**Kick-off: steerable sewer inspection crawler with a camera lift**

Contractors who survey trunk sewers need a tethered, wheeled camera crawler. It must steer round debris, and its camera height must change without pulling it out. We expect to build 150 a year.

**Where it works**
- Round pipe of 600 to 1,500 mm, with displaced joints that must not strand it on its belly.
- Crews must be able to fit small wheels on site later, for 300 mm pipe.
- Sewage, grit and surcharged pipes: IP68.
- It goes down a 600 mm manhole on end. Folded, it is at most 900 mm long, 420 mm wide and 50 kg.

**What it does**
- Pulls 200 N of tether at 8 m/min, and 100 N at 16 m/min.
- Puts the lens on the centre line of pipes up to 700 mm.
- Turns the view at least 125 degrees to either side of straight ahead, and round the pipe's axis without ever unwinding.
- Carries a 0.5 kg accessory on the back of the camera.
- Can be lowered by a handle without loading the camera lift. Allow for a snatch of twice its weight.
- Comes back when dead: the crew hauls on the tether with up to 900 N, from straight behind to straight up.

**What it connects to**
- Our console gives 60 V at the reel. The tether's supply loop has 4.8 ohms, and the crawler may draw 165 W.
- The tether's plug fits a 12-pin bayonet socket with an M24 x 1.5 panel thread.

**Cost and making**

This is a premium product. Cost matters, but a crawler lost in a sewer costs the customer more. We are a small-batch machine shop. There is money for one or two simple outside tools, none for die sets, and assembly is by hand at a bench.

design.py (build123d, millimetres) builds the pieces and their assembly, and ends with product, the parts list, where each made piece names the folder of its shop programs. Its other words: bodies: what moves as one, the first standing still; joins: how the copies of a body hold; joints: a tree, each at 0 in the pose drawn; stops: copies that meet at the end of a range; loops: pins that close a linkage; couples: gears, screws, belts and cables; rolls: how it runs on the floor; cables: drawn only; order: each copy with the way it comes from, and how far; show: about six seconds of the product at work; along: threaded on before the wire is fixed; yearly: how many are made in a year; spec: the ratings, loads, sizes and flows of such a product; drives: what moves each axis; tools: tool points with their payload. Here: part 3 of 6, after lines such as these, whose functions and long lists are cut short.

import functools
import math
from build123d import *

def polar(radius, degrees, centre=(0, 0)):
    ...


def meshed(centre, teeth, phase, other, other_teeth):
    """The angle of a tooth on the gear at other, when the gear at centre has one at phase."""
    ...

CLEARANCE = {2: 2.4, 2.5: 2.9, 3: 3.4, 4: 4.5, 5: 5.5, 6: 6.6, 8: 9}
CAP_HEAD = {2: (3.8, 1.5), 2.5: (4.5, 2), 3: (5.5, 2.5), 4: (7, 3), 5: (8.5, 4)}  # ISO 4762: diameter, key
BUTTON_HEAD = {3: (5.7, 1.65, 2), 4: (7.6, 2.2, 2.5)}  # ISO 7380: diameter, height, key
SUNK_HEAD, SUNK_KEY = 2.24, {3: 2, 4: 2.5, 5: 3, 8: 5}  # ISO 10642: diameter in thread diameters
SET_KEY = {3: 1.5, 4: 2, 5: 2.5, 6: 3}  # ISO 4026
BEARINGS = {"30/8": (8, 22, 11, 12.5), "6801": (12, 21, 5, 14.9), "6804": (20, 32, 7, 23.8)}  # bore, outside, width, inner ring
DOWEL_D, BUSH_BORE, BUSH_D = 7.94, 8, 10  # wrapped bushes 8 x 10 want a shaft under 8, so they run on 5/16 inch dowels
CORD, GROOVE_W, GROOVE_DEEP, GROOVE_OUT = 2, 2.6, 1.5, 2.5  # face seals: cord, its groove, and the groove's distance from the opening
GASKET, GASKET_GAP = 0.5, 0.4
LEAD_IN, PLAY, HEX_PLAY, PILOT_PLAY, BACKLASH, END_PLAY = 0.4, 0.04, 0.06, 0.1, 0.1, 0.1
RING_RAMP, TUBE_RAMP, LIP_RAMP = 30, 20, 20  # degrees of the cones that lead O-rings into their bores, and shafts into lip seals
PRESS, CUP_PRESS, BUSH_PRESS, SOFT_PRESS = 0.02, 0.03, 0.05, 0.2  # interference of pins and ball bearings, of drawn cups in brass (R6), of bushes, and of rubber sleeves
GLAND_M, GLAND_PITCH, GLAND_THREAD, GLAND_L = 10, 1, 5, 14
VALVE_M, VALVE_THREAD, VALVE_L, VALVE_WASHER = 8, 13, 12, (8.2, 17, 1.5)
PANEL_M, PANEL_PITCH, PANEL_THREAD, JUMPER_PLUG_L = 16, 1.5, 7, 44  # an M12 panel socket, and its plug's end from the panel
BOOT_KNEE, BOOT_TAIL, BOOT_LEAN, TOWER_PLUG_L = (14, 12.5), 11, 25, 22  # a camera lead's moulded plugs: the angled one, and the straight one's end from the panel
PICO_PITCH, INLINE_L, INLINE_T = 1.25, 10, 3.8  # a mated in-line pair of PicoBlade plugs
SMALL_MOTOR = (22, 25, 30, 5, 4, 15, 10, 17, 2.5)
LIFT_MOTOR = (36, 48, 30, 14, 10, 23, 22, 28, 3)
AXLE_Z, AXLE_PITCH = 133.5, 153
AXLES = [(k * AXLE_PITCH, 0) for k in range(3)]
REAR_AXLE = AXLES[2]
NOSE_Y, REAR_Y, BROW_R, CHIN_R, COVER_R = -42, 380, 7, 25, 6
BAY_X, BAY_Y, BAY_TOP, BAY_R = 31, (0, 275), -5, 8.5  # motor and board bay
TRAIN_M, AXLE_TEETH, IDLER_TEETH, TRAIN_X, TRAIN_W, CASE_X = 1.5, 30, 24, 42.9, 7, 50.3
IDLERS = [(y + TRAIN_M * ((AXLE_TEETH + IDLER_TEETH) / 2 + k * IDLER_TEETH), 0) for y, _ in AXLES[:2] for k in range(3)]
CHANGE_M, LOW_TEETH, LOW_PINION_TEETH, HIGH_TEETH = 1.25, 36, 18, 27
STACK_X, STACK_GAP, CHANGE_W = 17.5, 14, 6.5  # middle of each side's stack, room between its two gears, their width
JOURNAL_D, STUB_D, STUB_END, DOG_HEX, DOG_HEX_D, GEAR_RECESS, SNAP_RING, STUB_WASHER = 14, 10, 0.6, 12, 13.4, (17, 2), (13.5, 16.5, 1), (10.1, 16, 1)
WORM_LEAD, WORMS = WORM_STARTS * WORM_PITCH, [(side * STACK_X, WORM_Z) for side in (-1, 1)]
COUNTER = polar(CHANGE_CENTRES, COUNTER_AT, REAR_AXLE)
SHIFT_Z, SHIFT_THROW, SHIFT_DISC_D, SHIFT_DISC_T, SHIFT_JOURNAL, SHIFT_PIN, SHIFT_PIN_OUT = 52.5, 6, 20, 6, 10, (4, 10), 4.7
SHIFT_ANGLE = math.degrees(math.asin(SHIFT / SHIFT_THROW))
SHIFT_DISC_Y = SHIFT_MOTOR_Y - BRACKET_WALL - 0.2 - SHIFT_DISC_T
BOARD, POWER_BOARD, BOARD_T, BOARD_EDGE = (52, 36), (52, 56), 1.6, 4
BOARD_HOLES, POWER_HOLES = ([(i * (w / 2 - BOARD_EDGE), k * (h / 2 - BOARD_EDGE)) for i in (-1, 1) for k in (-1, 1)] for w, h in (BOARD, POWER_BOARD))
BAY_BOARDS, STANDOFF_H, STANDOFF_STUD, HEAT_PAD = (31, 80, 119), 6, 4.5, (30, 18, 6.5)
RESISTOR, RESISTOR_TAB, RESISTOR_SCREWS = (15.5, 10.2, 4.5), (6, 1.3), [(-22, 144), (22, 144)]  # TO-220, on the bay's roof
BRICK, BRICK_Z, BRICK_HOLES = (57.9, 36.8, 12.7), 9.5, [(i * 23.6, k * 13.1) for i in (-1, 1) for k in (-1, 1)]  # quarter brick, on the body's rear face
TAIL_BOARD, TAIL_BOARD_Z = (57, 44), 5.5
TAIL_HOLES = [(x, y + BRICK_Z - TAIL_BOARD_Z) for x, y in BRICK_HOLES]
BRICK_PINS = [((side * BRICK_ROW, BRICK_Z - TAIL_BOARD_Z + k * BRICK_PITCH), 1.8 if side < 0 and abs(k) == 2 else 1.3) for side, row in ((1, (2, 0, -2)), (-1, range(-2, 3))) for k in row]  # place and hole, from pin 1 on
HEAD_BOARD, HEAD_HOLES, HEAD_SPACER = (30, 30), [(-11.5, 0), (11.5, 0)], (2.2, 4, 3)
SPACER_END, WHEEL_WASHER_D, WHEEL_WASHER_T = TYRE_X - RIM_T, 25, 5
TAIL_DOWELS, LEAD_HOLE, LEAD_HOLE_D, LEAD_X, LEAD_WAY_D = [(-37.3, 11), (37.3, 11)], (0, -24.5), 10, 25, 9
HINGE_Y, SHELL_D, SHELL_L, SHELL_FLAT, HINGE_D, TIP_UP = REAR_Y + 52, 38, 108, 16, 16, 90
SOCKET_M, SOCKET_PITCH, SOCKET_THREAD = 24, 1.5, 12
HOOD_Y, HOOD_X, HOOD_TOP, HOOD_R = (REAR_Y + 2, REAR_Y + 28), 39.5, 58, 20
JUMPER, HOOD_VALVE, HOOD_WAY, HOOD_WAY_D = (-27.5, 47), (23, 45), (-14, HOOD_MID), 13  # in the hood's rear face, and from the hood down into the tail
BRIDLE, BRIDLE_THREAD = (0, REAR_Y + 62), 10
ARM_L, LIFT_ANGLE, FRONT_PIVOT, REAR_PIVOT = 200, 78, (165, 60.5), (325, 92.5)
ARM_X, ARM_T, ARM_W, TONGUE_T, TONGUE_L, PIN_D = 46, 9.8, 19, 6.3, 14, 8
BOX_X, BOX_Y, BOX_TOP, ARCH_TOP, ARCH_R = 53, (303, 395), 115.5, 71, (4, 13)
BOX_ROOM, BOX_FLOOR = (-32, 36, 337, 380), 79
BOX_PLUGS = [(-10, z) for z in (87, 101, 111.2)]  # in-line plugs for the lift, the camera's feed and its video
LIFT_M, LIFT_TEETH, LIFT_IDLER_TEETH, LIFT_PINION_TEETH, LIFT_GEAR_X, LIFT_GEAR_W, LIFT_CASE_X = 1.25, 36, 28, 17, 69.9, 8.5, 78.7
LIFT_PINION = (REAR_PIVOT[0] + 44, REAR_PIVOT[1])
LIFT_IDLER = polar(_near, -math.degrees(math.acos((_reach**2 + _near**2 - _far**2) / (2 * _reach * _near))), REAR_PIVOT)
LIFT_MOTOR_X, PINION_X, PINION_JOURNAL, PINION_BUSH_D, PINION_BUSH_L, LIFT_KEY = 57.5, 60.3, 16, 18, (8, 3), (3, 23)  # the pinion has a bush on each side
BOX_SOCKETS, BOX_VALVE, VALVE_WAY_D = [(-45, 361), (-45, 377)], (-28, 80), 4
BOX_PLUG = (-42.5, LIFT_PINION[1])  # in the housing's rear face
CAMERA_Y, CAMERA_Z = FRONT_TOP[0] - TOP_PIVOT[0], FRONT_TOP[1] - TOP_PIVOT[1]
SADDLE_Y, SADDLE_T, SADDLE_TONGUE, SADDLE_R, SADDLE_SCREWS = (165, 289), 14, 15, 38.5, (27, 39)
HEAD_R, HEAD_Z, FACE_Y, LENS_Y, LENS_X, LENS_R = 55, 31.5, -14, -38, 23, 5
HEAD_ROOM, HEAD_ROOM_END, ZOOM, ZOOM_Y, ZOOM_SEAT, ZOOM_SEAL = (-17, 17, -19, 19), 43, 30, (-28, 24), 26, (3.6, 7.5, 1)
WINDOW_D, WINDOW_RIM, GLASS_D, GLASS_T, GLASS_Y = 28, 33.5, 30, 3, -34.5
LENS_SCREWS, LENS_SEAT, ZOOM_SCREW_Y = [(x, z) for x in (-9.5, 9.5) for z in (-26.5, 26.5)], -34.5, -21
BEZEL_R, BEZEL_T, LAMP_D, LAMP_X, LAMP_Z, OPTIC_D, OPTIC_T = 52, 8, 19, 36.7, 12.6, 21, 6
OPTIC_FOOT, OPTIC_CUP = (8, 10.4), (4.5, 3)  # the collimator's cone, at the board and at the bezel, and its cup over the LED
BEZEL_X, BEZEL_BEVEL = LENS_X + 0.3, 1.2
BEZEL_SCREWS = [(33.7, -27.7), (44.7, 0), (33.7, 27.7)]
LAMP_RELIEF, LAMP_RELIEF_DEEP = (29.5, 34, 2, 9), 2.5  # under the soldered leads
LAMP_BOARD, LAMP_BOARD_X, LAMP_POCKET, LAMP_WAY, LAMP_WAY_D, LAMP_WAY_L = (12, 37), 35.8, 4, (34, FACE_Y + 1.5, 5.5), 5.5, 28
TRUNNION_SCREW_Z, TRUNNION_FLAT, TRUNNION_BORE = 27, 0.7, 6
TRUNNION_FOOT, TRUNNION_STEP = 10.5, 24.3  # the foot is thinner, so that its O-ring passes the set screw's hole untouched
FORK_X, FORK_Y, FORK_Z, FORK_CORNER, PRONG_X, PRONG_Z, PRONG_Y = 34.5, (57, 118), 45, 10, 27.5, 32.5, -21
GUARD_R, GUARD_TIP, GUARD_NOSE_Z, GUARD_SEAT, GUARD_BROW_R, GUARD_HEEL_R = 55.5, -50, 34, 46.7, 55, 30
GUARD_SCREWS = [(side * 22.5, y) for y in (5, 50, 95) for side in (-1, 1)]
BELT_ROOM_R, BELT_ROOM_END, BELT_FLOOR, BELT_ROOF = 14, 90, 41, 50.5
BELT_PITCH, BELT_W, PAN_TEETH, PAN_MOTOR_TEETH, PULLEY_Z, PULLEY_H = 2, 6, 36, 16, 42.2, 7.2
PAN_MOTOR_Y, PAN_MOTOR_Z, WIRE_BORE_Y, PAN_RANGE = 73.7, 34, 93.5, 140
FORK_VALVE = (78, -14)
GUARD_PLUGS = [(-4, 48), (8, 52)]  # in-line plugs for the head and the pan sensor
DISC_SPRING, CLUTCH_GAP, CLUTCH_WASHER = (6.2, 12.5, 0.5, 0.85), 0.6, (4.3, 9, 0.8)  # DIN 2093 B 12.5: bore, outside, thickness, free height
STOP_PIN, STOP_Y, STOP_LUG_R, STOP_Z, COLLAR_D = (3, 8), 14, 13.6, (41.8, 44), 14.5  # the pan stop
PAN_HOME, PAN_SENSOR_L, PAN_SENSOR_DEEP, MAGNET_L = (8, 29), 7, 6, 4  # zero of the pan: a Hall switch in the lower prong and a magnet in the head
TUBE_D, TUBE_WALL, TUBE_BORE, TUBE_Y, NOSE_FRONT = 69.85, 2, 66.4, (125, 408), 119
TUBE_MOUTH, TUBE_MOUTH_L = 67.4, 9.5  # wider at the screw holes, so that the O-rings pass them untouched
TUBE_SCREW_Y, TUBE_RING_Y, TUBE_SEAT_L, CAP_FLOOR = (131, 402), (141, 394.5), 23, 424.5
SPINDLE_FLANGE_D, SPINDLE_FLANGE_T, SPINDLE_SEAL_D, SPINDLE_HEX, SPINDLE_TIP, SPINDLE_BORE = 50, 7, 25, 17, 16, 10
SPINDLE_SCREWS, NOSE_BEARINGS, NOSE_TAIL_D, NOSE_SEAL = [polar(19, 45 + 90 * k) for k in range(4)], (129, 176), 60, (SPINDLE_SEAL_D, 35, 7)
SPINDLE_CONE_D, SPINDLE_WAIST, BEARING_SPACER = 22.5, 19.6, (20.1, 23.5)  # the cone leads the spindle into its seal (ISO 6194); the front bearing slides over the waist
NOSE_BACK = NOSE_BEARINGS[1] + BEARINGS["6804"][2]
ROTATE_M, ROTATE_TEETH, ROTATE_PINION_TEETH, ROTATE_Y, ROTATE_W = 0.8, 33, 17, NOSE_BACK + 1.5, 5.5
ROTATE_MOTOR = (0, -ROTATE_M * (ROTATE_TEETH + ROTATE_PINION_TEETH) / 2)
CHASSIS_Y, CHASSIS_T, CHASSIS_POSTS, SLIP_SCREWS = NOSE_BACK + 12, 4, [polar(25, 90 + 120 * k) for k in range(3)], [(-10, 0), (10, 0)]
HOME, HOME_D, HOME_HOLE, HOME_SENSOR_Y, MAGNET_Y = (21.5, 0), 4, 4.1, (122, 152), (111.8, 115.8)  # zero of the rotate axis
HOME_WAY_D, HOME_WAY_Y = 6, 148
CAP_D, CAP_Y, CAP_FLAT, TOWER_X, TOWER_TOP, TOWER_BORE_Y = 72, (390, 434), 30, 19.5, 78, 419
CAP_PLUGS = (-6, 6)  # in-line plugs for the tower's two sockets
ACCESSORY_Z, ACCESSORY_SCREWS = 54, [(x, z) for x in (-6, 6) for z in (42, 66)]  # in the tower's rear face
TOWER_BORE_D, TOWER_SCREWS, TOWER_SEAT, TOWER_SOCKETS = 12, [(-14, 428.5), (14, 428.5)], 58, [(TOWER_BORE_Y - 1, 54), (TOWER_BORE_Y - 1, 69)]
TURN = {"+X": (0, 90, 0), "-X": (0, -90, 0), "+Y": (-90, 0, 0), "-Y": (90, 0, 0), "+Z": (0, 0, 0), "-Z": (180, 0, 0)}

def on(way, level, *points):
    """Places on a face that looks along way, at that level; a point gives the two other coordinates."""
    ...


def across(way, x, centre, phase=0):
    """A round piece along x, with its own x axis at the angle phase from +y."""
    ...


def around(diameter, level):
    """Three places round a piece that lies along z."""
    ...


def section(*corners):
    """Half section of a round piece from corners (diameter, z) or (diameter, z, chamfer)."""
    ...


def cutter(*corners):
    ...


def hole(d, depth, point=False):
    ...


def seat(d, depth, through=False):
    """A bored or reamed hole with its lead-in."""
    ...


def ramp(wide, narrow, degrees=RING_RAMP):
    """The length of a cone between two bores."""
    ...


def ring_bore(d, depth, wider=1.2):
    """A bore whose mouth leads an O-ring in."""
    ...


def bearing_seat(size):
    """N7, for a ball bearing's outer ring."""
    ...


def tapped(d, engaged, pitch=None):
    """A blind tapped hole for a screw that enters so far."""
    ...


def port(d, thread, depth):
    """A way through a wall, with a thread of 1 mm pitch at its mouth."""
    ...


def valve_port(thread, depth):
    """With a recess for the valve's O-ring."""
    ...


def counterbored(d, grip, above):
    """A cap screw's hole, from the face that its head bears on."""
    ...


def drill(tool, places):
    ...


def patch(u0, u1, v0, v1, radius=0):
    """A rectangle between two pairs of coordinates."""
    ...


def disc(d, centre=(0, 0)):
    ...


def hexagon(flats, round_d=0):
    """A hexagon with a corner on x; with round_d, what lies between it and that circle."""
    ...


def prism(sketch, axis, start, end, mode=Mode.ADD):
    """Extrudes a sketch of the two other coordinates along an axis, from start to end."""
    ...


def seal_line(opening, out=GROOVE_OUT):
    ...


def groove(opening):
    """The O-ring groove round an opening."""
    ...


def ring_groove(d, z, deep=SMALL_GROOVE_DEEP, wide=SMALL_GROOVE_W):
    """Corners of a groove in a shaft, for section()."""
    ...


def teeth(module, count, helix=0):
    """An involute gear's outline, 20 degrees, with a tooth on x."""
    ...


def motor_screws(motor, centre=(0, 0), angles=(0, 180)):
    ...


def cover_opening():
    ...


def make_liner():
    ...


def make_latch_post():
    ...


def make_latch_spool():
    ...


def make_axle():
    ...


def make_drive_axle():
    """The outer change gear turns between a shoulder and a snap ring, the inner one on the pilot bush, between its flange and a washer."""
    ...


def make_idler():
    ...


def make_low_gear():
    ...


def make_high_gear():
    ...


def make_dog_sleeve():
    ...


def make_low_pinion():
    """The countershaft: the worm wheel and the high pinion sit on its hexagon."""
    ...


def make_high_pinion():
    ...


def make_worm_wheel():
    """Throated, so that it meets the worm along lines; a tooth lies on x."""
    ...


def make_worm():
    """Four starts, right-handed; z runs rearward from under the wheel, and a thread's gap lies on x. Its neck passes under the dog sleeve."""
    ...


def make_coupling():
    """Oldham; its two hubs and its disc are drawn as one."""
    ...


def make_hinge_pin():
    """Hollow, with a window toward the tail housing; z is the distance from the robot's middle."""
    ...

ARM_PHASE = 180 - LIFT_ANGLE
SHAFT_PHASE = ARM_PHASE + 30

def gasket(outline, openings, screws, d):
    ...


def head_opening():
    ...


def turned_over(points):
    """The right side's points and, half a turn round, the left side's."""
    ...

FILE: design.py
def make_head():
    lamp_floor = FACE_Y + LAMP_POCKET
    with BuildPart() as head:
        Sphere(HEAD_R)
        prism(patch(-HEAD_R - 1, HEAD_R + 1, FACE_Y, HEAD_R + 1), "Z", -HEAD_Z, HEAD_Z, Mode.INTERSECT)
        prism(head_opening(), "Y", FACE_Y, HEAD_ROOM_END, Mode.SUBTRACT)
        prism(groove(head_opening()), "Y", FACE_Y, FACE_Y + GROOVE_DEEP, Mode.SUBTRACT)
        for side in (-1, 1):
            x, wide, high = side * LAMP_BOARD_X, LAMP_BOARD[0] / 2 + 0.3, LAMP_BOARD[1] / 2 + 0.3
            prism(patch(x - wide, x + wide, -high, high, 3.3), "Y", FACE_Y, lamp_floor, Mode.SUBTRACT)
            prism(patch(*LAMP_RELIEF, 1.3).rotate(Axis.Z, 90 - 90 * side), "Y", lamp_floor, lamp_floor + LAMP_RELIEF_DEEP, Mode.SUBTRACT)
            drill(hole(LAMP_WAY_D, LAMP_WAY_L), [Plane((side * LAMP_WAY[0], LAMP_WAY[1], side * LAMP_WAY[2]), z_dir=(side, -1, 0)).location])  # way for the lamp's lead and its plug
            way, d = "+Z" if side > 0 else "-Z", BEARINGS["6801"][0]
            drill(seat(d, HEAD_Z - TRUNNION_STEP), on(way, side * HEAD_Z, (0, 0)))
            drill(ring_bore(TRUNNION_FOOT, TRUNNION_STEP - HEAD_ROOM[3], d - TRUNNION_FOOT), on(way, side * TRUNNION_STEP, (0, 0)))
        drill(hole(HOME_HOLE, MAGNET_L + 0.3, point=True), on("-Z", -HEAD_Z, PAN_HOME))
        drill(hole(4, -FACE_Y), on("-Y", FACE_Y, (0, -TRUNNION_SCREW_Z), (0, TRUNNION_SCREW_Z)))
        drill(tapped(2.5, 4.5), on("-Y", FACE_Y, *LENS_SCREWS, *turned_over(BEZEL_SCREWS)))
        drill(tapped(2, 4.4), on("-Y", lamp_floor, *turned_over([(LAMP_BOARD_X, 0)])))
    return head.part


def make_lens_block():
    with BuildSketch() as top:
        add(patch(-LENS_X, LENS_X, LENS_Y, FACE_Y))
        fillet(top.vertices().group_by(Axis.Y)[0], LENS_R)
    with BuildPart() as block:
        prism(top.sketch, "Z", -HEAD_Z, HEAD_Z)
        prism(patch(-17, 17, -ZOOM / 2, ZOOM / 2, 5), "Y", ZOOM_Y[0], FACE_Y, Mode.SUBTRACT)
        drill(hole(GLASS_D, ZOOM_Y[0] - GLASS_Y), on("+Y", ZOOM_Y[0], (0, 0)))
        drill(cutter((WINDOW_RIM, 0), (WINDOW_D - 1, (WINDOW_D - 1 - WINDOW_RIM) / 2), (WINDOW_D - 1, -10), (0, -10)), on("-Y", LENS_Y, (0, 0)))
        drill(counterbored(2.5, FACE_Y - LENS_SEAT, LENS_SEAT - LENS_Y), on("-Y", LENS_SEAT, *LENS_SCREWS))
        drill(hole(CLEARANCE[3], HEAD_Z - ZOOM / 2), on("+Z", HEAD_Z, (0, ZOOM_SCREW_Y)))
        drill(hole(ZOOM_SEAL[1] + 0.5, HEAD_Z - ZOOM_SEAT), on("+Z", HEAD_Z, (0, ZOOM_SCREW_Y)))  # for a bonded seal
    return block.part


def bezel_outline():
    with BuildSketch() as outline:
        Circle(BEZEL_R)
        add(patch(BEZEL_X, HEAD_R, -HEAD_Z, HEAD_Z), mode=Mode.INTERSECT)
    return outline.sketch


LAMPS = [(LAMP_X, -LAMP_Z), (LAMP_X, LAMP_Z)]
BEZEL_BACK = FACE_Y - GASKET_GAP
BEZEL_SEAT = BEZEL_BACK - BEZEL_T + 2.5


def make_lamp_bezel():
    front = BEZEL_BACK - BEZEL_T
    with BuildPart() as bezel:
        prism(bezel_outline(), "Y", front, BEZEL_BACK)
        fillet(bezel.edges().filter_by(GeomType.CIRCLE).group_by(Axis.Y)[0], 2)
        chamfer(bezel.edges().group_by(Axis.Y)[0].sort_by(Axis.X)[0], BEZEL_BEVEL)
        drill(hole(OPTIC_D, OPTIC_T), on("+Y", BEZEL_BACK, *LAMPS))
        drill(cutter((LAMP_D + 2.6, 0), (LAMP_D, -1.3), (LAMP_D, -BEZEL_T), (0, -BEZEL_T)), on("-Y", front, *LAMPS))
        drill(counterbored(2.5, BEZEL_BACK - BEZEL_SEAT, BEZEL_SEAT - front), on("-Y", BEZEL_SEAT, *BEZEL_SCREWS))
    return bezel.part


def make_lamp_gasket():
    return gasket(bezel_outline(), [disc(LAMP_D - 2, lamp) for lamp in LAMPS], BEZEL_SCREWS, 2.5)


def make_lamp_board():
    with BuildPart() as board:
        prism(patch(-LAMP_BOARD[0] / 2, LAMP_BOARD[0] / 2, -LAMP_BOARD[1] / 2, LAMP_BOARD[1] / 2, 3), "Z", 0, BOARD_T)
        drill(hole(2.2, BOARD_T), on("+Z", BOARD_T, (0, 0)))
    return board.part


def bare_board(size, holes, d=3.2):
    with BuildPart() as board:
        prism(patch(-size[0] / 2, size[0] / 2, -size[1] / 2, size[1] / 2, 3), "Z", 0, BOARD_T)
        drill(hole(d, BOARD_T), on("+Z", BOARD_T, *holes))
    return board.part


def make_motor_board():
    return bare_board(BOARD, BOARD_HOLES)


def make_power_board():
    return bare_board(POWER_BOARD, POWER_HOLES)


def make_tail_board():
    with BuildPart() as board:
        add(bare_board(TAIL_BOARD, TAIL_HOLES))
        for place, d in BRICK_PINS:
            drill(hole(d, BOARD_T), on("+Z", BOARD_T, place))
    return board.part


def make_head_board():
    return bare_board(HEAD_BOARD, HEAD_HOLES, 2.2)


TRUNNION_RINGS = (HEAD_ROOM[3] + 2.3, PRONG_Z + 1.4)  # O-rings in the head and in the fork
PULLEY_TOP = PULLEY_Z + PULLEY_H


def trunnion_to(*outer_end):
    """z is the distance from the camera's axis; the flat for the set screw lies on x."""
    d, foot, end, step = BEARINGS["6801"][0], TRUNNION_FOOT - PLAY, HEAD_ROOM[3], TRUNNION_STEP + END_PLAY
    with BuildPart() as trunnion:
        revolve(section((outer_end[-1][0], end), (foot, end, 0.4), *ring_groove(foot, TRUNNION_RINGS[0]), (foot, step - 0.8), (d, step), *ring_groove(d, TRUNNION_RINGS[1]),
                        (d, BELT_FLOOR), (COLLAR_D, BELT_FLOOR), *outer_end), Axis.Z)
        prism(patch(d / 2 - TRUNNION_FLAT, d, -d, d), "Z", TRUNNION_SCREW_Z - 2.5, TRUNNION_SCREW_Z + 2.5, Mode.SUBTRACT)
    return trunnion.part


def make_upper_trunnion():
    """The washer is screwed tight on its spigot, whose length sets the clutch spring's force."""
    step, top = PULLEY_TOP - 0.4, PULLEY_TOP + CLUTCH_GAP
    with BuildPart() as trunnion:
        add(trunnion_to((COLLAR_D, PULLEY_Z), (8 - PLAY, PULLEY_Z), (8 - PLAY, step, 0.3), (6, step), (6, top), (0, top)))
        drill(tapped(4, 7.2), on("+Z", top, (0, 0)))
    return trunnion.part


def make_lower_trunnion():
    """Its lug meets a pin just past each end of the pan's range, so that a knock can't wind up the wires."""
    with BuildSketch() as lug:
        add(patch(0, STOP_LUG_R + 1, -COLLAR_D / 2, COLLAR_D / 2))
        Circle(STOP_LUG_R, mode=Mode.INTERSECT)
        Circle(COLLAR_D / 2 - 1, mode=Mode.SUBTRACT)
    with BuildPart() as trunnion:
        add(trunnion_to((COLLAR_D, STOP_Z[1]), (TRUNNION_BORE, STOP_Z[1], 1)))
        prism(lug.sketch, "Z", *STOP_Z)
    return trunnion.part


# ---------------------------------------------------------------- fork


def belt_room():
    with BuildSketch() as room:
        SlotCenterPoint((0, BELT_ROOM_END / 2), (0, 0), 2 * BELT_ROOM_R)
    return room.sketch


PAN_SCREWS = motor_screws(SMALL_MOTOR, (0, PAN_MOTOR_Y))
SPINDLE_Y, SPINDLE_SEAT = FORK_Y[1] - SPINDLE_FLANGE_T, FORK_Y[1] - 4.3


def spindle_opening():
    return disc(SPINDLE_BORE + 2)


def make_fork():
    with BuildSketch() as back:
        corner = [(FORK_X, FORK_Z - FORK_CORNER), (PRONG_X, FORK_Z), (-PRONG_X, FORK_Z), (-FORK_X, FORK_Z - FORK_CORNER)]
        Polygon(*corner, *[(-x, -z) for x, z in corner], align=None)
    with BuildPart() as fork:
        prism(back.sketch, "Y", *FORK_Y)
        prism(patch(-PRONG_X, PRONG_X, -FORK_Z, FORK_Z), "Y", PRONG_Y, FORK_Y[0])
        prism(patch(PRONG_Y - 10, FORK_Y[0], -PRONG_Z, PRONG_Z, 8.2), "X", -FORK_X, FORK_X, Mode.SUBTRACT)
        for side, way in ((-1, "-Z"), (1, "+Z")):
            prism(belt_room(), "Z", side * BELT_FLOOR, side * FORK_Z, Mode.SUBTRACT)
            prism(groove(belt_room()), "Z", side * (FORK_Z - GROOVE_DEEP), side * FORK_Z, Mode.SUBTRACT)
            drill(bearing_seat("6801"), on(way, side * BELT_FLOOR, (0, 0)))
            drill(hole(17.5, 0.3), on(way, side * (BELT_FLOOR - BEARINGS["6801"][2]), (0, 0)))
            drill(ring_bore(BEARINGS["6801"][0] + 0.1, BELT_FLOOR - PRONG_Z, 0.8), on(way, side * (BELT_FLOOR - BEARINGS["6801"][2] - 0.3), (0, 0)))
            drill(tapped(3, 6.3), on(way, side * FORK_Z, *GUARD_SCREWS))
        drill(hole(SMALL_MOTOR[0] + 2, BELT_FLOOR + PAN_MOTOR_Z), on("-Z", -BELT_FLOOR, (0, PAN_MOTOR_Y)))
        drill(hole(SMALL_MOTOR[6] + PILOT_PLAY, BELT_FLOOR - PAN_MOTOR_Z), on("+Z", BELT_FLOOR, (0, PAN_MOTOR_Y)))
        drill(counterbored(2.5, 4, 3), on("+Z", PAN_MOTOR_Z + 4, *PAN_SCREWS))
        drill(hole(STOP_PIN[0] - PRESS, STOP_PIN[1] - STOP_Z[1] + BELT_FLOOR + 0.5, point=True), on("-Z", -BELT_FLOOR, (0, STOP_Y)))
        drill(hole(12, BELT_FLOOR + 6, point=True), on("-Z", -BELT_FLOOR, (0, WIRE_BORE_Y)))
        drill(hole(HOME_HOLE, PAN_SENSOR_DEEP, point=True), on("-Z", -BELT_FLOOR, PAN_HOME))
        drill(seat(SPINDLE_FLANGE_D, SPINDLE_FLANGE_T), on("+Y", FORK_Y[1], (0, 0)))
        drill(hole(SPINDLE_BORE, SPINDLE_Y - WIRE_BORE_Y), on("+Y", SPINDLE_Y, (0, 0)))
        prism(groove(spindle_opening()), "Y", SPINDLE_Y - GROOVE_DEEP, SPINDLE_Y, Mode.SUBTRACT)
        drill(tapped(4, 7.3), on("+Y", SPINDLE_Y, *SPINDLE_SCREWS))
        drill(valve_port(VALVE_THREAD + 2, FORK_X), on("-X", -FORK_X, FORK_VALVE))
    return fork.part


GUARD_STEP = PRONG_Y - 0.3


def guard_casting(stock=0):
    """The guard's outside, with stock on the faces that meet the fork."""
    with BuildSketch() as plan:
        add(patch(-PRONG_X, PRONG_X, GUARD_TIP, FORK_Y[1]))
        with BuildSketch(mode=Mode.PRIVATE) as ends:
            SlotCenterPoint((0, (GUARD_TIP + FORK_Y[1]) / 2), (0, GUARD_TIP + 75), 150)
        add(ends.sketch, mode=Mode.INTERSECT)
    with BuildSketch() as side:
        with BuildLine():
            brow = RadiusArc((GUARD_TIP, GUARD_NOSE_Z + 4), (PRONG_Y - 3, GUARD_R + 0.5), GUARD_BROW_R)
            heel = RadiusArc((FORK_Y[1] - 16, GUARD_R + 0.5), (FORK_Y[1], FORK_Z + 3), GUARD_HEEL_R)
            Line(brow @ 1, heel @ 0)
            Polyline(heel @ 1, (FORK_Y[1], FORK_Z - stock), (GUARD_STEP + stock, FORK_Z - stock), (GUARD_STEP + stock, GUARD_NOSE_Z), (GUARD_TIP, GUARD_NOSE_Z), brow @ 0)
        make_face()
        if stock:
            fillet(side.vertices().sort_by_distance((GUARD_STEP, FORK_Z, 0))[0], stock)
    with BuildPart() as guard:
        prism(plan.sketch, "Z", GUARD_NOSE_Z, GUARD_R + 1)
        prism(side.sketch, "X", -FORK_X, FORK_X, Mode.INTERSECT)
        prism(disc(2 * GUARD_R), "Y", GUARD_TIP - 1, FORK_Y[1] + 1, Mode.INTERSECT)
    return guard.part


def make_guard():
    """The upper one. It covers the belt, and its solid nose takes the knocks."""
    with BuildPart() as guard:
        add(guard_casting())
        prism(belt_room(), "Z", FORK_Z, BELT_ROOF, Mode.SUBTRACT)
        drill(hole(10, 3), on("-Z", BELT_ROOF, (0, 0)))
        drill(counterbored(3, GUARD_SEAT - FORK_Z, 10), on("+Z", GUARD_SEAT, *GUARD_SCREWS))
    return guard.part


# ---------------------------------------------------------------- camera tube; z of its round pieces is the camera's y

SPINDLE_CLIP_Y = ROTATE_Y + ROTATE_W
SPACER_Y = NOSE_BEARINGS[0] + BEARINGS["6804"][2]
_seat, _from, _to = BEARINGS["6804"][0], SPACER_Y + 1.5, NOSE_BEARINGS[1] - 1.5
_slope = ramp(_seat, SPINDLE_WAIST, LIP_RAMP)
WAIST = [(_seat, _from), (SPINDLE_WAIST, _from + _slope), (SPINDLE_WAIST, _to - _slope), (_seat, _to)]


def make_spindle():
    d, shoulder = BEARINGS["6804"][0], NOSE_BEARINGS[0]
    with BuildPart() as spindle:
        revolve(section((SPINDLE_BORE, SPINDLE_Y, 0.5), (SPINDLE_FLANGE_D - PILOT_PLAY, SPINDLE_Y, 0.5), (SPINDLE_FLANGE_D - PILOT_PLAY, FORK_Y[1], 0.3), (SPINDLE_SEAL_D, FORK_Y[1]),
                        (SPINDLE_SEAL_D, shoulder - ramp(SPINDLE_SEAL_D, SPINDLE_CONE_D, LIP_RAMP)), (SPINDLE_CONE_D, shoulder), (d, shoulder), *WAIST,
                        (d, SPINDLE_CLIP_Y - 0.1, 0.6), (SPINDLE_TIP, SPINDLE_CLIP_Y - 0.1), *ring_groove(SPINDLE_TIP, SPINDLE_CLIP_Y + 0.55, 0.4, 1.1),
                        (SPINDLE_TIP, SPINDLE_CLIP_Y + 3, 0.4), (SPINDLE_BORE, SPINDLE_CLIP_Y + 3, 0.5)), Axis.Z)
        prism(hexagon(SPINDLE_HEX - HEX_PLAY, 2 * d), "Z", NOSE_BACK - 0.2, SPINDLE_CLIP_Y, Mode.SUBTRACT)
        drill(counterbored(4, SPINDLE_SEAT - SPINDLE_Y, FORK_Y[1] - SPINDLE_SEAT), on("+Z", SPINDLE_SEAT, *SPINDLE_SCREWS))
        drill(hole(HOME_HOLE, MAGNET_Y[1] - SPINDLE_Y, point=True), on("-Z", SPINDLE_Y, HOME))
    return spindle.part


def make_bearing_spacer():
    """Between the inner rings, so that the nose is pressed on by them and not through the balls."""
    (bore, d), end = BEARING_SPACER, NOSE_BEARINGS[1]
    with BuildPart() as spacer:
        revolve(section((bore, SPACER_Y), (d, SPACER_Y), (d, end, 0.3), (bore, end)), Axis.Z)
    return spacer.part


def make_rotate_gear():
    with BuildPart() as gear:
        prism(teeth(ROTATE_M, ROTATE_TEETH), "Z", ROTATE_Y, SPINDLE_CLIP_Y)
        prism(disc(23.5), "Z", NOSE_BACK, ROTATE_Y)
        prism(hexagon(SPINDLE_HEX), "Z", NOSE_BACK, SPINDLE_CLIP_Y, Mode.SUBTRACT)
    return gear.part


PINION_SCREW_Y = SPINDLE_CLIP_Y + 2.3


def make_rotate_pinion():
    end = CHASSIS_Y - 0.4
    with BuildPart() as pinion:
        prism(teeth(ROTATE_M, ROTATE_PINION_TEETH), "Z", ROTATE_Y, SPINDLE_CLIP_Y)
        prism(disc(11), "Z", SPINDLE_CLIP_Y, end)
        drill(seat(SMALL_MOTOR[4], end - ROTATE_Y), on("+Z", end, (0, 0)))
        drill(hole(3, 5.5), on("+X", 5.5, (0, PINION_SCREW_Y)))
    return pinion.part


SPIGOT_D, SHANK_D, SHANK_L = TUBE_BORE - 0.08, TUBE_MOUTH - 0.08, TUBE_MOUTH_L - 0.5


def upright(points):
    """Points (x, z) of the camera, on a round piece that lies along it."""
    return [(x, -z) for x, z in points]


def make_tube_nose():
    outer, width = BEARINGS["6804"][1] - PRESS / 2, BEARINGS["6804"][2]
    (front, back), seal = NOSE_BEARINGS, NOSE_FRONT + NOSE_SEAL[2]
    with BuildPart() as nose:
        revolve(section((NOSE_SEAL[1], NOSE_FRONT, 0.5), (TUBE_D, NOSE_FRONT, 1), (TUBE_D, TUBE_Y[0]), (SHANK_D, TUBE_Y[0]), (SHANK_D, TUBE_Y[0] + SHANK_L), (SPIGOT_D, TUBE_Y[0] + SHANK_L + 0.5),
                        *ring_groove(SPIGOT_D, TUBE_RING_Y[0], GROOVE_DEEP, GROOVE_W), (SPIGOT_D, TUBE_RING_Y[0] + 5, 0.8), (NOSE_TAIL_D, TUBE_RING_Y[0] + 5), (NOSE_TAIL_D, NOSE_BACK, 0.5),
                        (outer, NOSE_BACK, 0.4), (outer, back), (28, back), (28, front + width), (outer, front + width), (outer, seal, 0.4), (NOSE_SEAL[1], seal)), Axis.Z)  # lip seal 25 x 35 x 7, two 6804
        drill(tapped(3, 6.8), around(SHANK_D, TUBE_SCREW_Y[0]))
        drill(tapped(3, STANDOFF_STUD), on("+Z", NOSE_BACK, *upright(CHASSIS_POSTS)))
        drill(hole(HOME_WAY_D, NOSE_BACK - HOME_WAY_Y, point=True), on("+Z", NOSE_BACK, HOME))
        drill(hole(HOME_HOLE, NOSE_BACK - HOME_SENSOR_Y[0], point=True), on("+Z", NOSE_BACK, HOME))
    return nose.part


ROTATE_SCREWS = motor_screws(SMALL_MOTOR, ROTATE_MOTOR)


def make_motor_disc():
    """Carries the rotate motor and the slip ring."""
    face = CHASSIS_Y + CHASSIS_T
    with BuildPart() as plate:
        prism(disc(64), "Z", CHASSIS_Y, face)
        drill(hole(11, CHASSIS_T), on("+Z", face, (0, 0)))
        drill(hole(LEAD_WAY_D, CHASSIS_T), on("+Z", face, HOME))  # the home sensor's lead
        drill(seat(SMALL_MOTOR[6] + PILOT_PLAY, CHASSIS_T), on("+Z", face, *upright([ROTATE_MOTOR])))
        drill(hole(CLEARANCE[2.5], CHASSIS_T), on("+Z", face, *upright(ROTATE_SCREWS)))
        drill(hole(CLEARANCE[3], CHASSIS_T), on("+Z", face, *upright(CHASSIS_POSTS)))
        drill(hole(2.5, CHASSIS_T), on("+Z", face, *SLIP_SCREWS))
    return plate.part


def make_camera_tube():
    front, back = TUBE_Y
    inside = TUBE_D - 2 * TUBE_WALL
    with BuildPart() as tube:
        bore = [(TUBE_MOUTH + 0.6, 0), (TUBE_MOUTH, 0.5), (TUBE_MOUTH, TUBE_MOUTH_L), (TUBE_BORE, TUBE_MOUTH_L + ramp(TUBE_MOUTH, TUBE_BORE, TUBE_RAMP)), (TUBE_BORE, TUBE_SEAT_L), (inside, TUBE_SEAT_L)]
        revolve(section((TUBE_D, front), (TUBE_D, back), *[(d, back - z) for d, z in bore], *[(d, front + z) for d, z in bore[::-1]]), Axis.Z)
        drill(hole(CLEARANCE[3], 3), [place for y in TUBE_SCREW_Y for place in around(TUBE_D, y)])
    return tube.part


def tower_opening():
    return disc(TOWER_BORE_D, (0, TOWER_BORE_Y))


def make_rear_cap():
    """Its -y is the camera's top."""
    front, back = CAP_Y
    with BuildPart() as cap:
        revolve(section((42, front, 0.5), (SPIGOT_D, front, 0.8), *ring_groove(SPIGOT_D, TUBE_RING_Y[1], GROOVE_DEEP, GROOVE_W), (SPIGOT_D, TUBE_Y[1] - SHANK_L - 0.5),
                        (SHANK_D, TUBE_Y[1] - SHANK_L), (SHANK_D, TUBE_Y[1]), (CAP_D, TUBE_Y[1], 0.5), (CAP_D, back, 3), (0, back), (0, CAP_FLOOR), (42, CAP_FLOOR)), Axis.Z)
        prism(patch(-CAP_D, CAP_D, -CAP_D, -CAP_FLAT), "Z", TUBE_Y[1] - 0.6, back, Mode.SUBTRACT)
        drill(hole(TOWER_BORE_D - 1, CAP_FLAT), on("-Y", -CAP_FLAT, (0, TOWER_BORE_Y)))
        drill(tapped(4, 7), on("-Y", -CAP_FLAT, *TOWER_SCREWS))
        drill(tapped(3, 6.8), around(SHANK_D, TUBE_SCREW_Y[1]))
        drill(tapped(3, STANDOFF_STUD), on("-Z", front, *BOARD_HOLES))
    return cap.part


def make_cable_tower():
    with BuildPart() as tower:
        prism(patch(-TOWER_X, TOWER_X, TUBE_Y[1] + 0.3, CAP_Y[1], 4), "Z", CAP_FLAT, TOWER_TOP)
        prism(groove(tower_opening()), "Z", CAP_FLAT, CAP_FLAT + GROOVE_DEEP, Mode.SUBTRACT)
        drill(hole(TOWER_BORE_D, TOWER_TOP - CAP_FLAT - 3), on("-Z", CAP_FLAT, (0, TOWER_BORE_Y)))
        drill(counterbored(4, TOWER_SEAT - CAP_FLAT, TOWER_TOP - TOWER_SEAT), on("+Z", TOWER_SEAT, *TOWER_SCREWS))
        drill(port(GLAND_M, GLAND_THREAD + 2, TOWER_X), on("-X", -TOWER_X, *TOWER_SOCKETS))
        drill(tapped(4, 6), on("+Y", CAP_Y[1], *ACCESSORY_SCREWS))  # for the accessory
    return tower.part


# ---------------------------------------------------------------- bought parts


def screw(head, d, length, key, top):
    with BuildPart() as part:
        revolve(section((0, -length), (d, -length, 0.12 * d), *head, (0, top)), Axis.Z)
        prism(hexagon(key), "Z", top - 0.45 * d, top, Mode.SUBTRACT)
    return part.part


@functools.cache
def make_cap_screw(d, length):
    head, key = CAP_HEAD[d]
    return screw([(d, 0), (head, 0), (head, d, 0.08 * d)], d, length, key, d)


@functools.cache
def make_sunk_screw(d, length):
    return screw([(d, (1 - SUNK_HEAD) * d / 2), (SUNK_HEAD * d, 0)], d, length, SUNK_KEY[d], 0)


@functools.cache
def make_button_screw(d, length):
    head, high, key = BUTTON_HEAD[d]
    return screw([(d, 0), (head, 0), (head, 0.15 * high), (0.9 * head, 0.42 * high), (0.7 * head, 0.75 * high), (0.45 * head, high)], d, length, key, high)


@functools.cache
def make_set_screw(d, length):
    return screw([(d, 0)], d, length, SET_KEY[d], 0)


def make_rim_bolt():
    with BuildPart() as bolt:  # ISO 4017 M8 x 20
        revolve(section((0, -20), (8, -20, 0.6), (8, 0), (13, 0), (15.2, 0.8), (15.2, 4.5), (13, 5.3), (0, 5.3)), Axis.Z)
        prism(hexagon(13, 20), "Z", 0, 6, Mode.SUBTRACT)
    return bolt.part


def make_clamp_bolt():
    """ISO 8678 M6 x 12: a plain dome, with nothing for a spanner, and a square neck."""
    with BuildPart() as bolt:
        revolve(section((0, -12), (6, -12, 0.7), (6, 0), (14.2, 0), (14.2, 0.6), (11.5, 2), (8, 3), (4, 3.6), (0, 3.6)), Axis.Z)
        prism(patch(-3.2, 3.2, -3.2, 3.2), "Z", -3, 0)
    return bolt.part


def make_clamp_nut():
    with BuildPart() as nut:  # ISO 7040 M6
        prism(hexagon(10), "Z", 0, 5.2)
        revolve(section((0, 5.2), (9.4, 5.2), (9.4, 7, 0.7), (0, 7)), Axis.Z)
        drill(hole(6, 7), on("+Z", 7, (0, 0)))
    return nut.part


@functools.cache
def make_sleeve(bore, outside, length):
    """A washer or a plain bush."""
    with BuildPart() as sleeve:
        revolve(section((bore, 0), (outside, 0, min(0.3, length / 8)), (outside, length, min(0.3, length / 8)), (bore, length)), Axis.Z)
    return sleeve.part


def make_wheel_washer():
    sunk = SUNK_HEAD * 8
    with BuildPart() as washer:
        revolve(section((8.4, 0), (WHEEL_WASHER_D, 0, 0.3), (WHEEL_WASHER_D, WHEEL_WASHER_T, 1.5), (sunk, WHEEL_WASHER_T), (8.4, WHEEL_WASHER_T - (sunk - 8.4) / 2)), Axis.Z)
    return washer.part


def slit(sleeve, gap):
    with BuildPart() as opened:
        add(sleeve)
        prism(patch(-gap / 2, gap / 2, 0, 20), "Z", 0, 50, Mode.SUBTRACT)
    return opened.part


def make_rubber_sleeve(hole_d, length):
    """Cut from tube with a wall of 1 mm; it lines a cable's way, and is slit so that it goes in after the plugs."""
    return slit(make_sleeve(hole_d - 2, hole_d + SOFT_PRESS, length), 0.2)


def make_rotor_sleeve():
    """Turns the slip ring's rotor. It goes over the leads by its slit, which also lets the test valve's air through to the camera tube."""
    return slit(make_sleeve(5 - SOFT_PRESS, SPINDLE_BORE + SOFT_PRESS, 6), 2.5)


def make_converter():
    """Its baseplate lies on z = 0; its pins, which are soldered in the tail board, are left out."""
    wide, high, thick = BRICK
    with BuildPart() as brick:
        prism(patch(-wide / 2, wide / 2, -high / 2, high / 2, 2), "Z", 0, thick)
        drill(hole(CLEARANCE[3], thick), on("+Z", thick, *BRICK_HOLES))
    return brick.part


def make_brake_resistor():
    """TO-220 with an insulated tab; its screw is at the origin, and its leads point along x."""
    (long, wide, high), (tab, thick) = RESISTOR, RESISTOR_TAB
    with BuildPart() as resistor:
        prism(patch(-tab / 2, long - tab / 2, -wide / 2, wide / 2), "Z", 0, thick)
        prism(patch(tab / 2, long - tab / 2, -wide / 2, wide / 2), "Z", 0, high)
        drill(hole(3.6, thick), on("+Z", thick, (0, 0)))
    return resistor.part


def inline_width(ways):
    return PICO_PITCH * ways + 2.5


@functools.cache
def make_inline_plug(ways):
    """A mated pair; its leads run along x."""
    half = inline_width(ways) / 2
    with BuildPart() as pair:
        prism(patch(-INLINE_L / 2, INLINE_L / 4, -half, half), "Z", 0, INLINE_T)
        prism(patch(INLINE_L / 4, INLINE_L / 2, 0.4 - half, half - 0.4), "Z", 0.3, INLINE_T - 0.3)
    return pair.part


def make_heat_pad():
    with BuildPart() as pad:
        prism(patch(-HEAT_PAD[0] / 2, HEAT_PAD[0] / 2, -HEAT_PAD[1] / 2, HEAT_PAD[1] / 2), "Z", 0, HEAT_PAD[2])
    return pad.part


@functools.cache
def make_flanged_bush(bore, outside, length, flange):
    with BuildPart() as bush:
        revolve(section((bore + PLAY, 1 - length), (outside + BUSH_PRESS, 1 - length, 0.4), (outside + BUSH_PRESS, 0), (flange, 0), (flange, 1), (bore + PLAY, 1)), Axis.Z)
    return bush.part


def make_wrapped_bush(length):
    """With the bore that it has once it is pressed in."""
    return make_sleeve(BUSH_BORE, BUSH_D + PRESS, length)


@functools.cache
def make_dowel(d, length):
    with BuildPart() as pin:
        revolve(section((0, 0), (d, 0, d / 10), (d, length, d / 10), (0, length)), Axis.Z)
    return pin.part


@functools.cache
def make_inner_ring(size):
    bore, _, width, ring = BEARINGS[size]
    with BuildPart() as part:
        revolve(section((bore, 0, 0.3), (ring, 0), (ring, width), (bore, width, 0.3)), Axis.Z)
    return part.part


@functools.cache
def make_outer_ring(size):
    _, outside, width, ring = BEARINGS[size]
    with BuildPart() as part:
        revolve(section((ring + 0.4, 0), (outside, 0, 0.3), (outside, width, 0.3), (ring + 0.4, width)), Axis.Z)
    return part.part


@functools.cache
def make_lip_seal(shaft, outside, width):
    """Type DC: two sprung lips back to back, one against the water and one against the grease."""
    half = [(outside, 0, 0.4), (outside - 2.4, 0), (outside - 2.4, width / 2 - 0.6), (shaft + 3.4, width / 2 - 0.6), (shaft + 3.4, 0.3), (shaft + 1.8, 0.3), (shaft, 1.3), (shaft + 1.8, width / 2 - 0.6)]
    with BuildPart() as seal:
        revolve(section(*half, *[(d, width - z, *rest) for d, z, *rest in half[::-1]]), Axis.Z)
    return seal.part


@functools.cache
def make_needle_bearing(size):
    """Drawn cup with its needles."""
    return make_sleeve(size[0] + PLAY, *size[1:])


def make_snap_ring():
    bore, outside, thick = SNAP_RING
    with BuildPart() as ring:
        add(make_sleeve(bore, outside, thick))
        prism(patch(-1.5, 1.5, -outside, 0), "Z", 0, thick, Mode.SUBTRACT)
    return ring.part


@functools.cache
def make_o_ring(bore, cord):
    with BuildPart() as ring:
        Torus((bore + cord) / 2, cord / 2)
    return ring.part


def make_face_seal(opening):
    """An O-ring as it lies in the groove round an opening."""
    line = seal_line(opening)
    with BuildPart() as ring:
        with BuildSketch(Plane(line @ 0, z_dir=line % 0)):
            Circle(CORD / 2)
        sweep(path=line)
    return ring.part


def make_circlip(groove_d, thick, lug):
    """DIN 471."""
    with BuildSketch() as flat:
        add(disc(groove_d + 0.9 * lug, (0, 0.1 * lug)))
        add(patch(-lug - 0.4, lug + 0.4, -groove_d / 2 - lug, -0.3 * groove_d, 1))
        Circle(groove_d / 2 + lug, mode=Mode.INTERSECT)
        Circle(groove_d / 2, mode=Mode.SUBTRACT)
        add(patch(-0.75, 0.75, -groove_d, 0), mode=Mode.SUBTRACT)
    with BuildPart() as clip:
        extrude(flat.sketch, thick)
    return clip.part


@functools.cache
def make_standoff(height):
    with BuildPart() as post:
        prism(hexagon(5.5), "Z", 0, height)
        prism(disc(3), "Z", -STANDOFF_STUD, 0)
        drill(hole(3, 5.2), on("+Z", height, (0, 0)))
    return post.part


@functools.cache
def make_gearmotor(motor):
    """Planetary gearbox, motor and encoder; the front face lies on z = 0."""
    d, gearbox, can, encoder, shaft, _, pilot, _, thread = motor
    end = -gearbox - can
    with BuildPart() as unit:
        revolve(section((0, end - encoder), (d - 2, end - encoder, 0.8), (d - 2, end), (d - 0.2, end), (d - 0.2, -gearbox), (d, -gearbox), (d, 0, 0.3), (pilot, 0), (pilot, 2), (shaft + 0.1, 2), (shaft + 0.1, -8), (0, -8)), Axis.Z)
        drill(hole(thread, 2 * thread), on("+Z", 0, *motor_screws(motor, angles=(0, 90, 180, 270))))
    return unit.part

@functools.cache
def make_motor_shaft(motor):
    """With a flat on x; the lift motor's has a key there."""
    d, length = motor[4:6]
    with BuildPart() as shaft:
        revolve(section((0, -8), (d, -8), (d, length, 0.4), (0, length)), Axis.Z)
        if motor == LIFT_MOTOR:
            prism(patch(0, 6.2, -1.48, 1.48), "Z", *LIFT_KEY)
        else:
            prism(patch(d / 2 - 0.5, d, -d, d), "Z", 5, length, Mode.SUBTRACT)
    return shaft.part


def pulley_r(count):
    return count * BELT_PITCH / (2 * math.pi) - 0.254


def make_pulley(count, bore, flat=0):
    """GT2, with two flanges and no hub."""
    r = pulley_r(count)
    with BuildSketch() as toothed:
        Circle(r)
        with PolarLocations(r - 0.2, count):
            Circle(0.55, mode=Mode.SUBTRACT)
    with BuildSketch() as bored:
        Circle(bore / 2)
        add(patch(-bore, bore / 2 - flat, -bore, bore), mode=Mode.INTERSECT)
    with BuildPart() as pulley:
        prism(toothed.sketch, "Z", 0, PULLEY_H)
        for z in (0, PULLEY_H - 0.5):
            prism(disc(2 * r + 3), "Z", z, z + 0.5)
        prism(bored.sketch, "Z", 0, PULLEY_H, Mode.SUBTRACT)
    return pulley.part


def make_belt():
    """GT2, 200 long; its teeth are left out."""
    large, small = pulley_r(PAN_TEETH), pulley_r(PAN_MOTOR_TEETH)
    lean = math.degrees(math.asin((large - small) / PAN_MOTOR_Y))
    with BuildSketch() as inside:
        with BuildLine():
            first = ThreePointArc(polar(large, lean), (0, -large), polar(large, 180 - lean))
            second = ThreePointArc(polar(small, lean, (0, PAN_MOTOR_Y)), (0, PAN_MOTOR_Y + small), polar(small, 180 - lean, (0, PAN_MOTOR_Y)))
            Line(first @ 0, second @ 0)
            Line(first @ 1, second @ 1)
        make_face()
    with BuildPart() as belt:
        prism(Face(seal_line(inside.sketch, 0.65), [inside.face().outer_wire()]), "Z", -BELT_W / 2, BELT_W / 2)
    return belt.part


def make_disc_spring():
    """At its free height; the washer presses it down by 0.25."""
    bore, outside, thick, free = DISC_SPRING
    with BuildPart() as spring:
        revolve(section((outside, 0), (outside, thick), (bore, free), (bore, free - thick)), Axis.Z)
    return spring.part


@functools.cache
def make_gland():
    with BuildPart() as gland:
        revolve(section((6, -GLAND_THREAD), (GLAND_M, -GLAND_THREAD, 0.5), (GLAND_M, 0), (11, 0), (11, GLAND_L, 2), (6, GLAND_L)), Axis.Z)
        for z in (0, 5):
            with BuildSketch(Plane.XY.offset(z)):
                add(hexagon(12))
                Circle(3, mode=Mode.SUBTRACT)
            extrude(amount=3.5 + z / 2)
    return gland.part


def make_test_valve():
    """M8 x 1 valve with its cap."""
    with BuildPart() as valve:
        revolve(section((2, -VALVE_THREAD), (VALVE_M, -VALVE_THREAD, 0.5), (VALVE_M, 0), (13, 0), (13, 1), (7.7, 1), (7.7, VALVE_L, 1), (0, VALVE_L), (0, 0), (2, 0)), Axis.Z)
        prism(hexagon(11), "Z", 0, 3)
    return valve.part


def panel_socket(thread, length, flats, d, high):
    """Screwed into its wall; a plug's nut screws on its barrel."""
    with BuildPart() as socket:
        revolve(section((0, -length), (thread, -length, 0.5), (thread, 0), (d, 0), (d, high, 0.5), (0, high)), Axis.Z)
        prism(hexagon(flats), "Z", 0, 3)
    return socket.part


def make_jumper_socket():
    return panel_socket(PANEL_M, PANEL_THREAD, 18, 12, 12)


def make_jumper_plug():
    """M12, moulded on its cable; z is the distance from the panel."""
    with BuildPart() as plug:
        revolve(section((12, 4), (15, 4, 0.5), (15, 16, 0.5), (12.5, 16), (12.5, JUMPER_PLUG_L - 10), (8, JUMPER_PLUG_L), (0, JUMPER_PLUG_L), (0, 12), (12, 12)), Axis.Z)
    return plug.part


def make_camera_socket():
    return panel_socket(GLAND_M, GLAND_THREAD, 12, 8, 8.5)


BOOT_TAIL_AT = Location((BOOT_KNEE[0], 0, BOOT_KNEE[1]), (0, -BOOT_LEAN, 0))


def make_camera_plug():
    """M8, with an angled boot moulded on its cable; z is the distance from the panel."""
    reach, high = BOOT_KNEE
    with BuildPart() as plug:
        revolve(section((8, 3.5), (11, 3.5, 0.4), (11, high + 4.6, 2), (0, high + 4.6), (0, 8.5), (8, 8.5)), Axis.Z)
        prism(disc(7.6, (0, high)), "X", 0, reach)
        with Locations(BOOT_TAIL_AT):
            Sphere(4.5)
            Cone(4.2, 3.3, BOOT_TAIL, align=(Align.CENTER, Align.CENTER, Align.MIN))
    return plug.part


def make_tower_plug():
    """M8, straight, on the other end of that cable; z is the distance from the panel."""
    with BuildPart() as plug:
        revolve(section((8, 3.5), (11, 3.5, 0.4), (11, 12, 0.4), (9.5, 12), (9.5, TOWER_PLUG_L - 4), (7, TOWER_PLUG_L), (0, TOWER_PLUG_L), (0, 8.5), (8, 8.5)), Axis.Z)
    return plug.part


def make_tether_socket():
    with BuildPart() as socket:
        revolve(section((0, -SOCKET_THREAD), (SOCKET_M, -SOCKET_THREAD, 1), (SOCKET_M, 0), (30, 0), (30, 22, 1), (24, 22, 0.5), (24, 8), (0, 8)), Axis.Z)
        prism(hexagon(32), "Z", 0, 6)
        with BuildSketch(Plane.XY.offset(8)):
            with PolarLocations(8, 9):
                Circle(0.8)
            with PolarLocations(3, 3):
                Circle(0.8)
        extrude(amount=9)
        prism(patch(10.5, 12.5, -1.2, 1.2), "Z", 8, 20)  # key
    return socket.part


def make_tow_bridle():
    """Stud, rope, swaged sleeve and eye."""
    with BuildPart() as bridle:
        revolve(section((0, -BRIDLE_THREAD), (8, -BRIDLE_THREAD, 0.8), (8, 0), (9, 0), (9, 11, 2), (4, 11), (4, 33), (12, 33, 2), (12, 47, 2), (0, 47)), Axis.Z)
        prism(hexagon(13), "Z", 0, 5)
        with Locations(Location((0, 0, 49), (90, 0, 0))):
            Torus(5, 1.6)
    return bridle.part


def make_zoom_block():
    with BuildPart() as block:
        prism(patch(-15.5, 15.5, -ZOOM / 2 + 0.1, ZOOM / 2, 5.2), "Y", *ZOOM_Y)
        prism(disc(24), "Y", ZOOM_Y[0] - 2.5, ZOOM_Y[0])
        drill(cutter((21, 0), (12, -2), (0, -2)), on("-Y", ZOOM_Y[0] - 2.5, (0, 0)))
        drill(hole(3, 5), on("+Z", ZOOM / 2, (0, ZOOM_SCREW_Y)))
        drill(hole(2, 4.5), on("+Y", ZOOM_Y[1], *HEAD_HOLES))
    return block.part


def make_window():
    with BuildPart() as glass:
        revolve(section((0, 0), (GLASS_D - 0.4, 0, 0.3), (GLASS_D - 0.4, GLASS_T, 0.3), (0, GLASS_T)), Axis.Z)
    return glass.part


def make_lamp_optic():
    """Collimator in its holder, whose back lies on z = 0. Its cone reaches down to the lamp board, and its cup covers the LED."""
    foot, (cup, deep) = BEZEL_BACK - (FACE_Y + LAMP_POCKET - BOARD_T) + END_PLAY, OPTIC_CUP
    with BuildPart() as optic:
        revolve(section((cup, foot), (OPTIC_FOOT[0], foot), (OPTIC_FOOT[1], 0), (OPTIC_D - 0.2, 0), (OPTIC_D - 0.2, OPTIC_T, 0.3), (17.5, OPTIC_T), (8, OPTIC_T - 3), (6, OPTIC_T - 1.5), (0, OPTIC_T - 1),
                        (0, foot + deep), (cup, foot + deep)), Axis.Z)
    return optic.part


def make_slip_stator():
    with BuildPart() as stator:
        revolve(section((0, 24), (12.5, 24, 0.5), (12.5, 0), (5.1, 0), (5.1, 6), (0, 6)), Axis.Z)
        with BuildSketch():
            SlotCenterToCenter(2 * SLIP_SCREWS[1][0], 7)
            Circle(2.55, mode=Mode.SUBTRACT)
        extrude(amount=2)
        drill(hole(CLEARANCE[2.5], 2), on("+Z", 2, *SLIP_SCREWS))
    return stator.part


def make_barrel(start, end):
    """A home sensor, or its magnet."""
    with BuildPart() as barrel:
        revolve(section((0, start), (HOME_D, start, 0.2), (HOME_D, end, 0.2), (0, end)), Axis.Z)
    return barrel.part


def make_slip_rotor():
    with BuildPart() as rotor:
        revolve(section((0, 6), (5, 6), (5, -12, 0.5), (0, -12)), Axis.Z)
    return rotor.part


# ---------------------------------------------------------------- places

SIDES = (-1, 1)
CHASSIS, CAMERA = Pos(0, 0, AXLE_Z), Pos(0, CAMERA_Y, AXLE_Z + CAMERA_Z)
REARWARD = Rot(TURN["+Y"])
TUBE = CAMERA * REARWARD
ROLLED = (CAMERA * Rot(0, 180, 0), CAMERA)  # a piece of the head or fork, and its twin half a turn round
SEAL_DEEP = GROOVE_DEEP / 2

# The teeth in mesh, from the worm wheel to the front axle
COUNTER_PHASE = -90
_low, _high = meshed(COUNTER, LOW_PINION_TEETH, COUNTER_PHASE, REAR_AXLE, LOW_TEETH), meshed(COUNTER, HIGH_TEETH, COUNTER_PHASE, REAR_AXLE, HIGH_TEETH)
LOW_PHASE, HIGH_PHASE = min([(_low + k * 360 / LOW_TEETH, _high + j * 360 / HIGH_TEETH) for k in range(4) for j in range(-HIGH_TEETH, HIGH_TEETH)], key=lambda pair: abs(pair[0] - pair[1]))
TRAIN = sorted([(axle, AXLE_TEETH) for axle in AXLES] + [(idler, IDLER_TEETH) for idler in IDLERS], reverse=True)
PHASE = {REAR_AXLE: LOW_PHASE}
for (_driver, _teeth), (_driven, _other) in zip(TRAIN, TRAIN[1:]):
    PHASE[_driven] = meshed(_driver, _teeth, PHASE[_driver], _driven, _other) % (360 / _other)


def on_axles(x=0, axles=AXLES, way=1):
    """From the front, the left side first; way -1 turns the piece inward."""
    return [CHASSIS * across(way * side, side * x, axle, PHASE[axle]) for side in SIDES for axle in axles]


def in_stacks(way, x, centre, phase):
    return [CHASSIS * across(way, side * STACK_X + x, centre, phase) for side in SIDES]


def on_worms(y, up=-1):
    return [CHASSIS * Plane((x, y, z), (0, 0, up), (0, 1, 0)).location for x, z in WORMS]


def on_wheels(x, way=1):
    return on_axles(x, AXLES[::2], way)


def at(origin, places):
    return [origin * place for place in places]


def radial(place, radius, z):
    """Where a set screw stands in a hub."""
    return place * Location((radius, 0, z), TURN["+X"])


SHIFT_CRANK = CHASSIS * Pos(0, SHIFT_DISC_Y, SHIFT_Z) * Rot(0, -SHIFT_ANGLE, 0) * Plane((0, 0, 0), (0, 0, 1), (0, 1, 0)).location
RESISTORS = [CHASSIS * Plane((x, y, BAY_TOP), (-x, 0, 0), (0, 0, -1)).location for x, y in RESISTOR_SCREWS]
BRICK_AT, TAIL_BOARD_AT, HEAD_BOARD_AT = (origin * Plane((0, y, z), (-1, 0, 0), (0, 1, 0)).location
                                          for origin, y, z in ((CHASSIS, REAR_Y, BRICK_Z), (CHASSIS, REAR_Y + BRICK[2], TAIL_BOARD_Z), (CAMERA, ZOOM_Y[1] + HEAD_SPACER[2], 0)))
BOARDS = at(CHASSIS, on("-Z", BAY_TOP - STANDOFF_H, *[(0, y) for y in BAY_BOARDS])) + at(TUBE, on("-Z", CAP_Y[0] - STANDOFF_H, (0, 0)))
SHELL = CHASSIS * Pos(0, HINGE_Y, 0) * REARWARD
HINGE_PINS = [CHASSIS * across(side, 0, (HINGE_Y, 0)) for side in SIDES]

LIFT_IDLER_PHASE = meshed(REAR_PIVOT, LIFT_TEETH, SHAFT_PHASE, LIFT_IDLER, LIFT_IDLER_TEETH)
LIFT_PINION_PHASE = meshed(LIFT_IDLER, LIFT_IDLER_TEETH, LIFT_IDLER_PHASE, LIFT_PINION, LIFT_PINION_TEETH)
FRONT_ARMS, REAR_ARMS = ([CHASSIS * across(side, side * ARM_X, pivot, ARM_PHASE) for side in SIDES] for pivot in (FRONT_PIVOT, REAR_PIVOT))
LIFT_SHAFT = CHASSIS * across(1, 0, REAR_PIVOT, SHAFT_PHASE)

SADDLES = [CAMERA * Location((0, y, 0), (0, 0, turn)) for y, turn in zip(SADDLE_Y, (0, 180))]
TRUNNIONS = [CAMERA * Plane((0, 0, 0), (0, -1, 0), (0, 0, side)).location for side in SIDES]
PAN_MOTOR = CAMERA * Pos(0, PAN_MOTOR_Y, 0)
ROTATE_AT = upright([ROTATE_MOTOR])[0]
ROTATE_PINION = TUBE * Pos(*ROTATE_AT) * Rot(0, 0, meshed((0, 0), ROTATE_TEETH, 0, ROTATE_AT, ROTATE_PINION_TEETH))
DISC_FACE = CHASSIS_Y + CHASSIS_T
JUMPER_SOCKET, CAMERA_SOCKETS = CHASSIS * on("+Y", BOX_Y[1], BOX_PLUG)[0] * Rot(0, 0, 30), at(CHASSIS, on("+Z", BOX_TOP, *BOX_SOCKETS)) + at(CAMERA, on("-X", -TOWER_X, *TOWER_SOCKETS))

# In-line plugs: on the front wall of the lift housing's room, on the rear cap's floor, and under the lower guard
LIFT_PLUG_AT, *BOX_PLUGS_AT = at(CHASSIS, on("+Y", BOX_ROOM[2], *BOX_PLUGS))
CAP_PLUGS_AT = [CAMERA * Plane((x, CAP_FLOOR, 0), (0, 0, -1), (0, -1, 0)).location for x in CAP_PLUGS]
GUARD_PLUGS_AT = [CAMERA * Plane((*place, -BELT_FLOOR), (0, -1, 0), (0, 0, -1)).location for place in GUARD_PLUGS]
VALVE_PORTS = at(CHASSIS, on("-Y", BOX_Y[0], BOX_VALVE)) + at(CAMERA, on("-X", -FORK_X, FORK_VALVE)) + at(CHASSIS, on("+Y", HOOD_Y[1], HOOD_VALVE))

if __name__ == "__main__":
    axle, drive_axle, idler, low_gear, high_gear, dog_sleeve = make_axle(), make_drive_axle(), make_idler(), make_low_gear(), make_high_gear(), make_dog_sleeve()
    low_pinion, high_pinion, worm_wheel, worm, coupling = make_low_pinion(), make_high_pinion(), make_worm_wheel(), make_worm(), make_coupling()
    liner, latch_post, latch_spool, train_seal, hinge_pin = make_liner(), make_latch_post(), make_latch_spool(), make_face_seal(cover_opening()), make_hinge_pin()
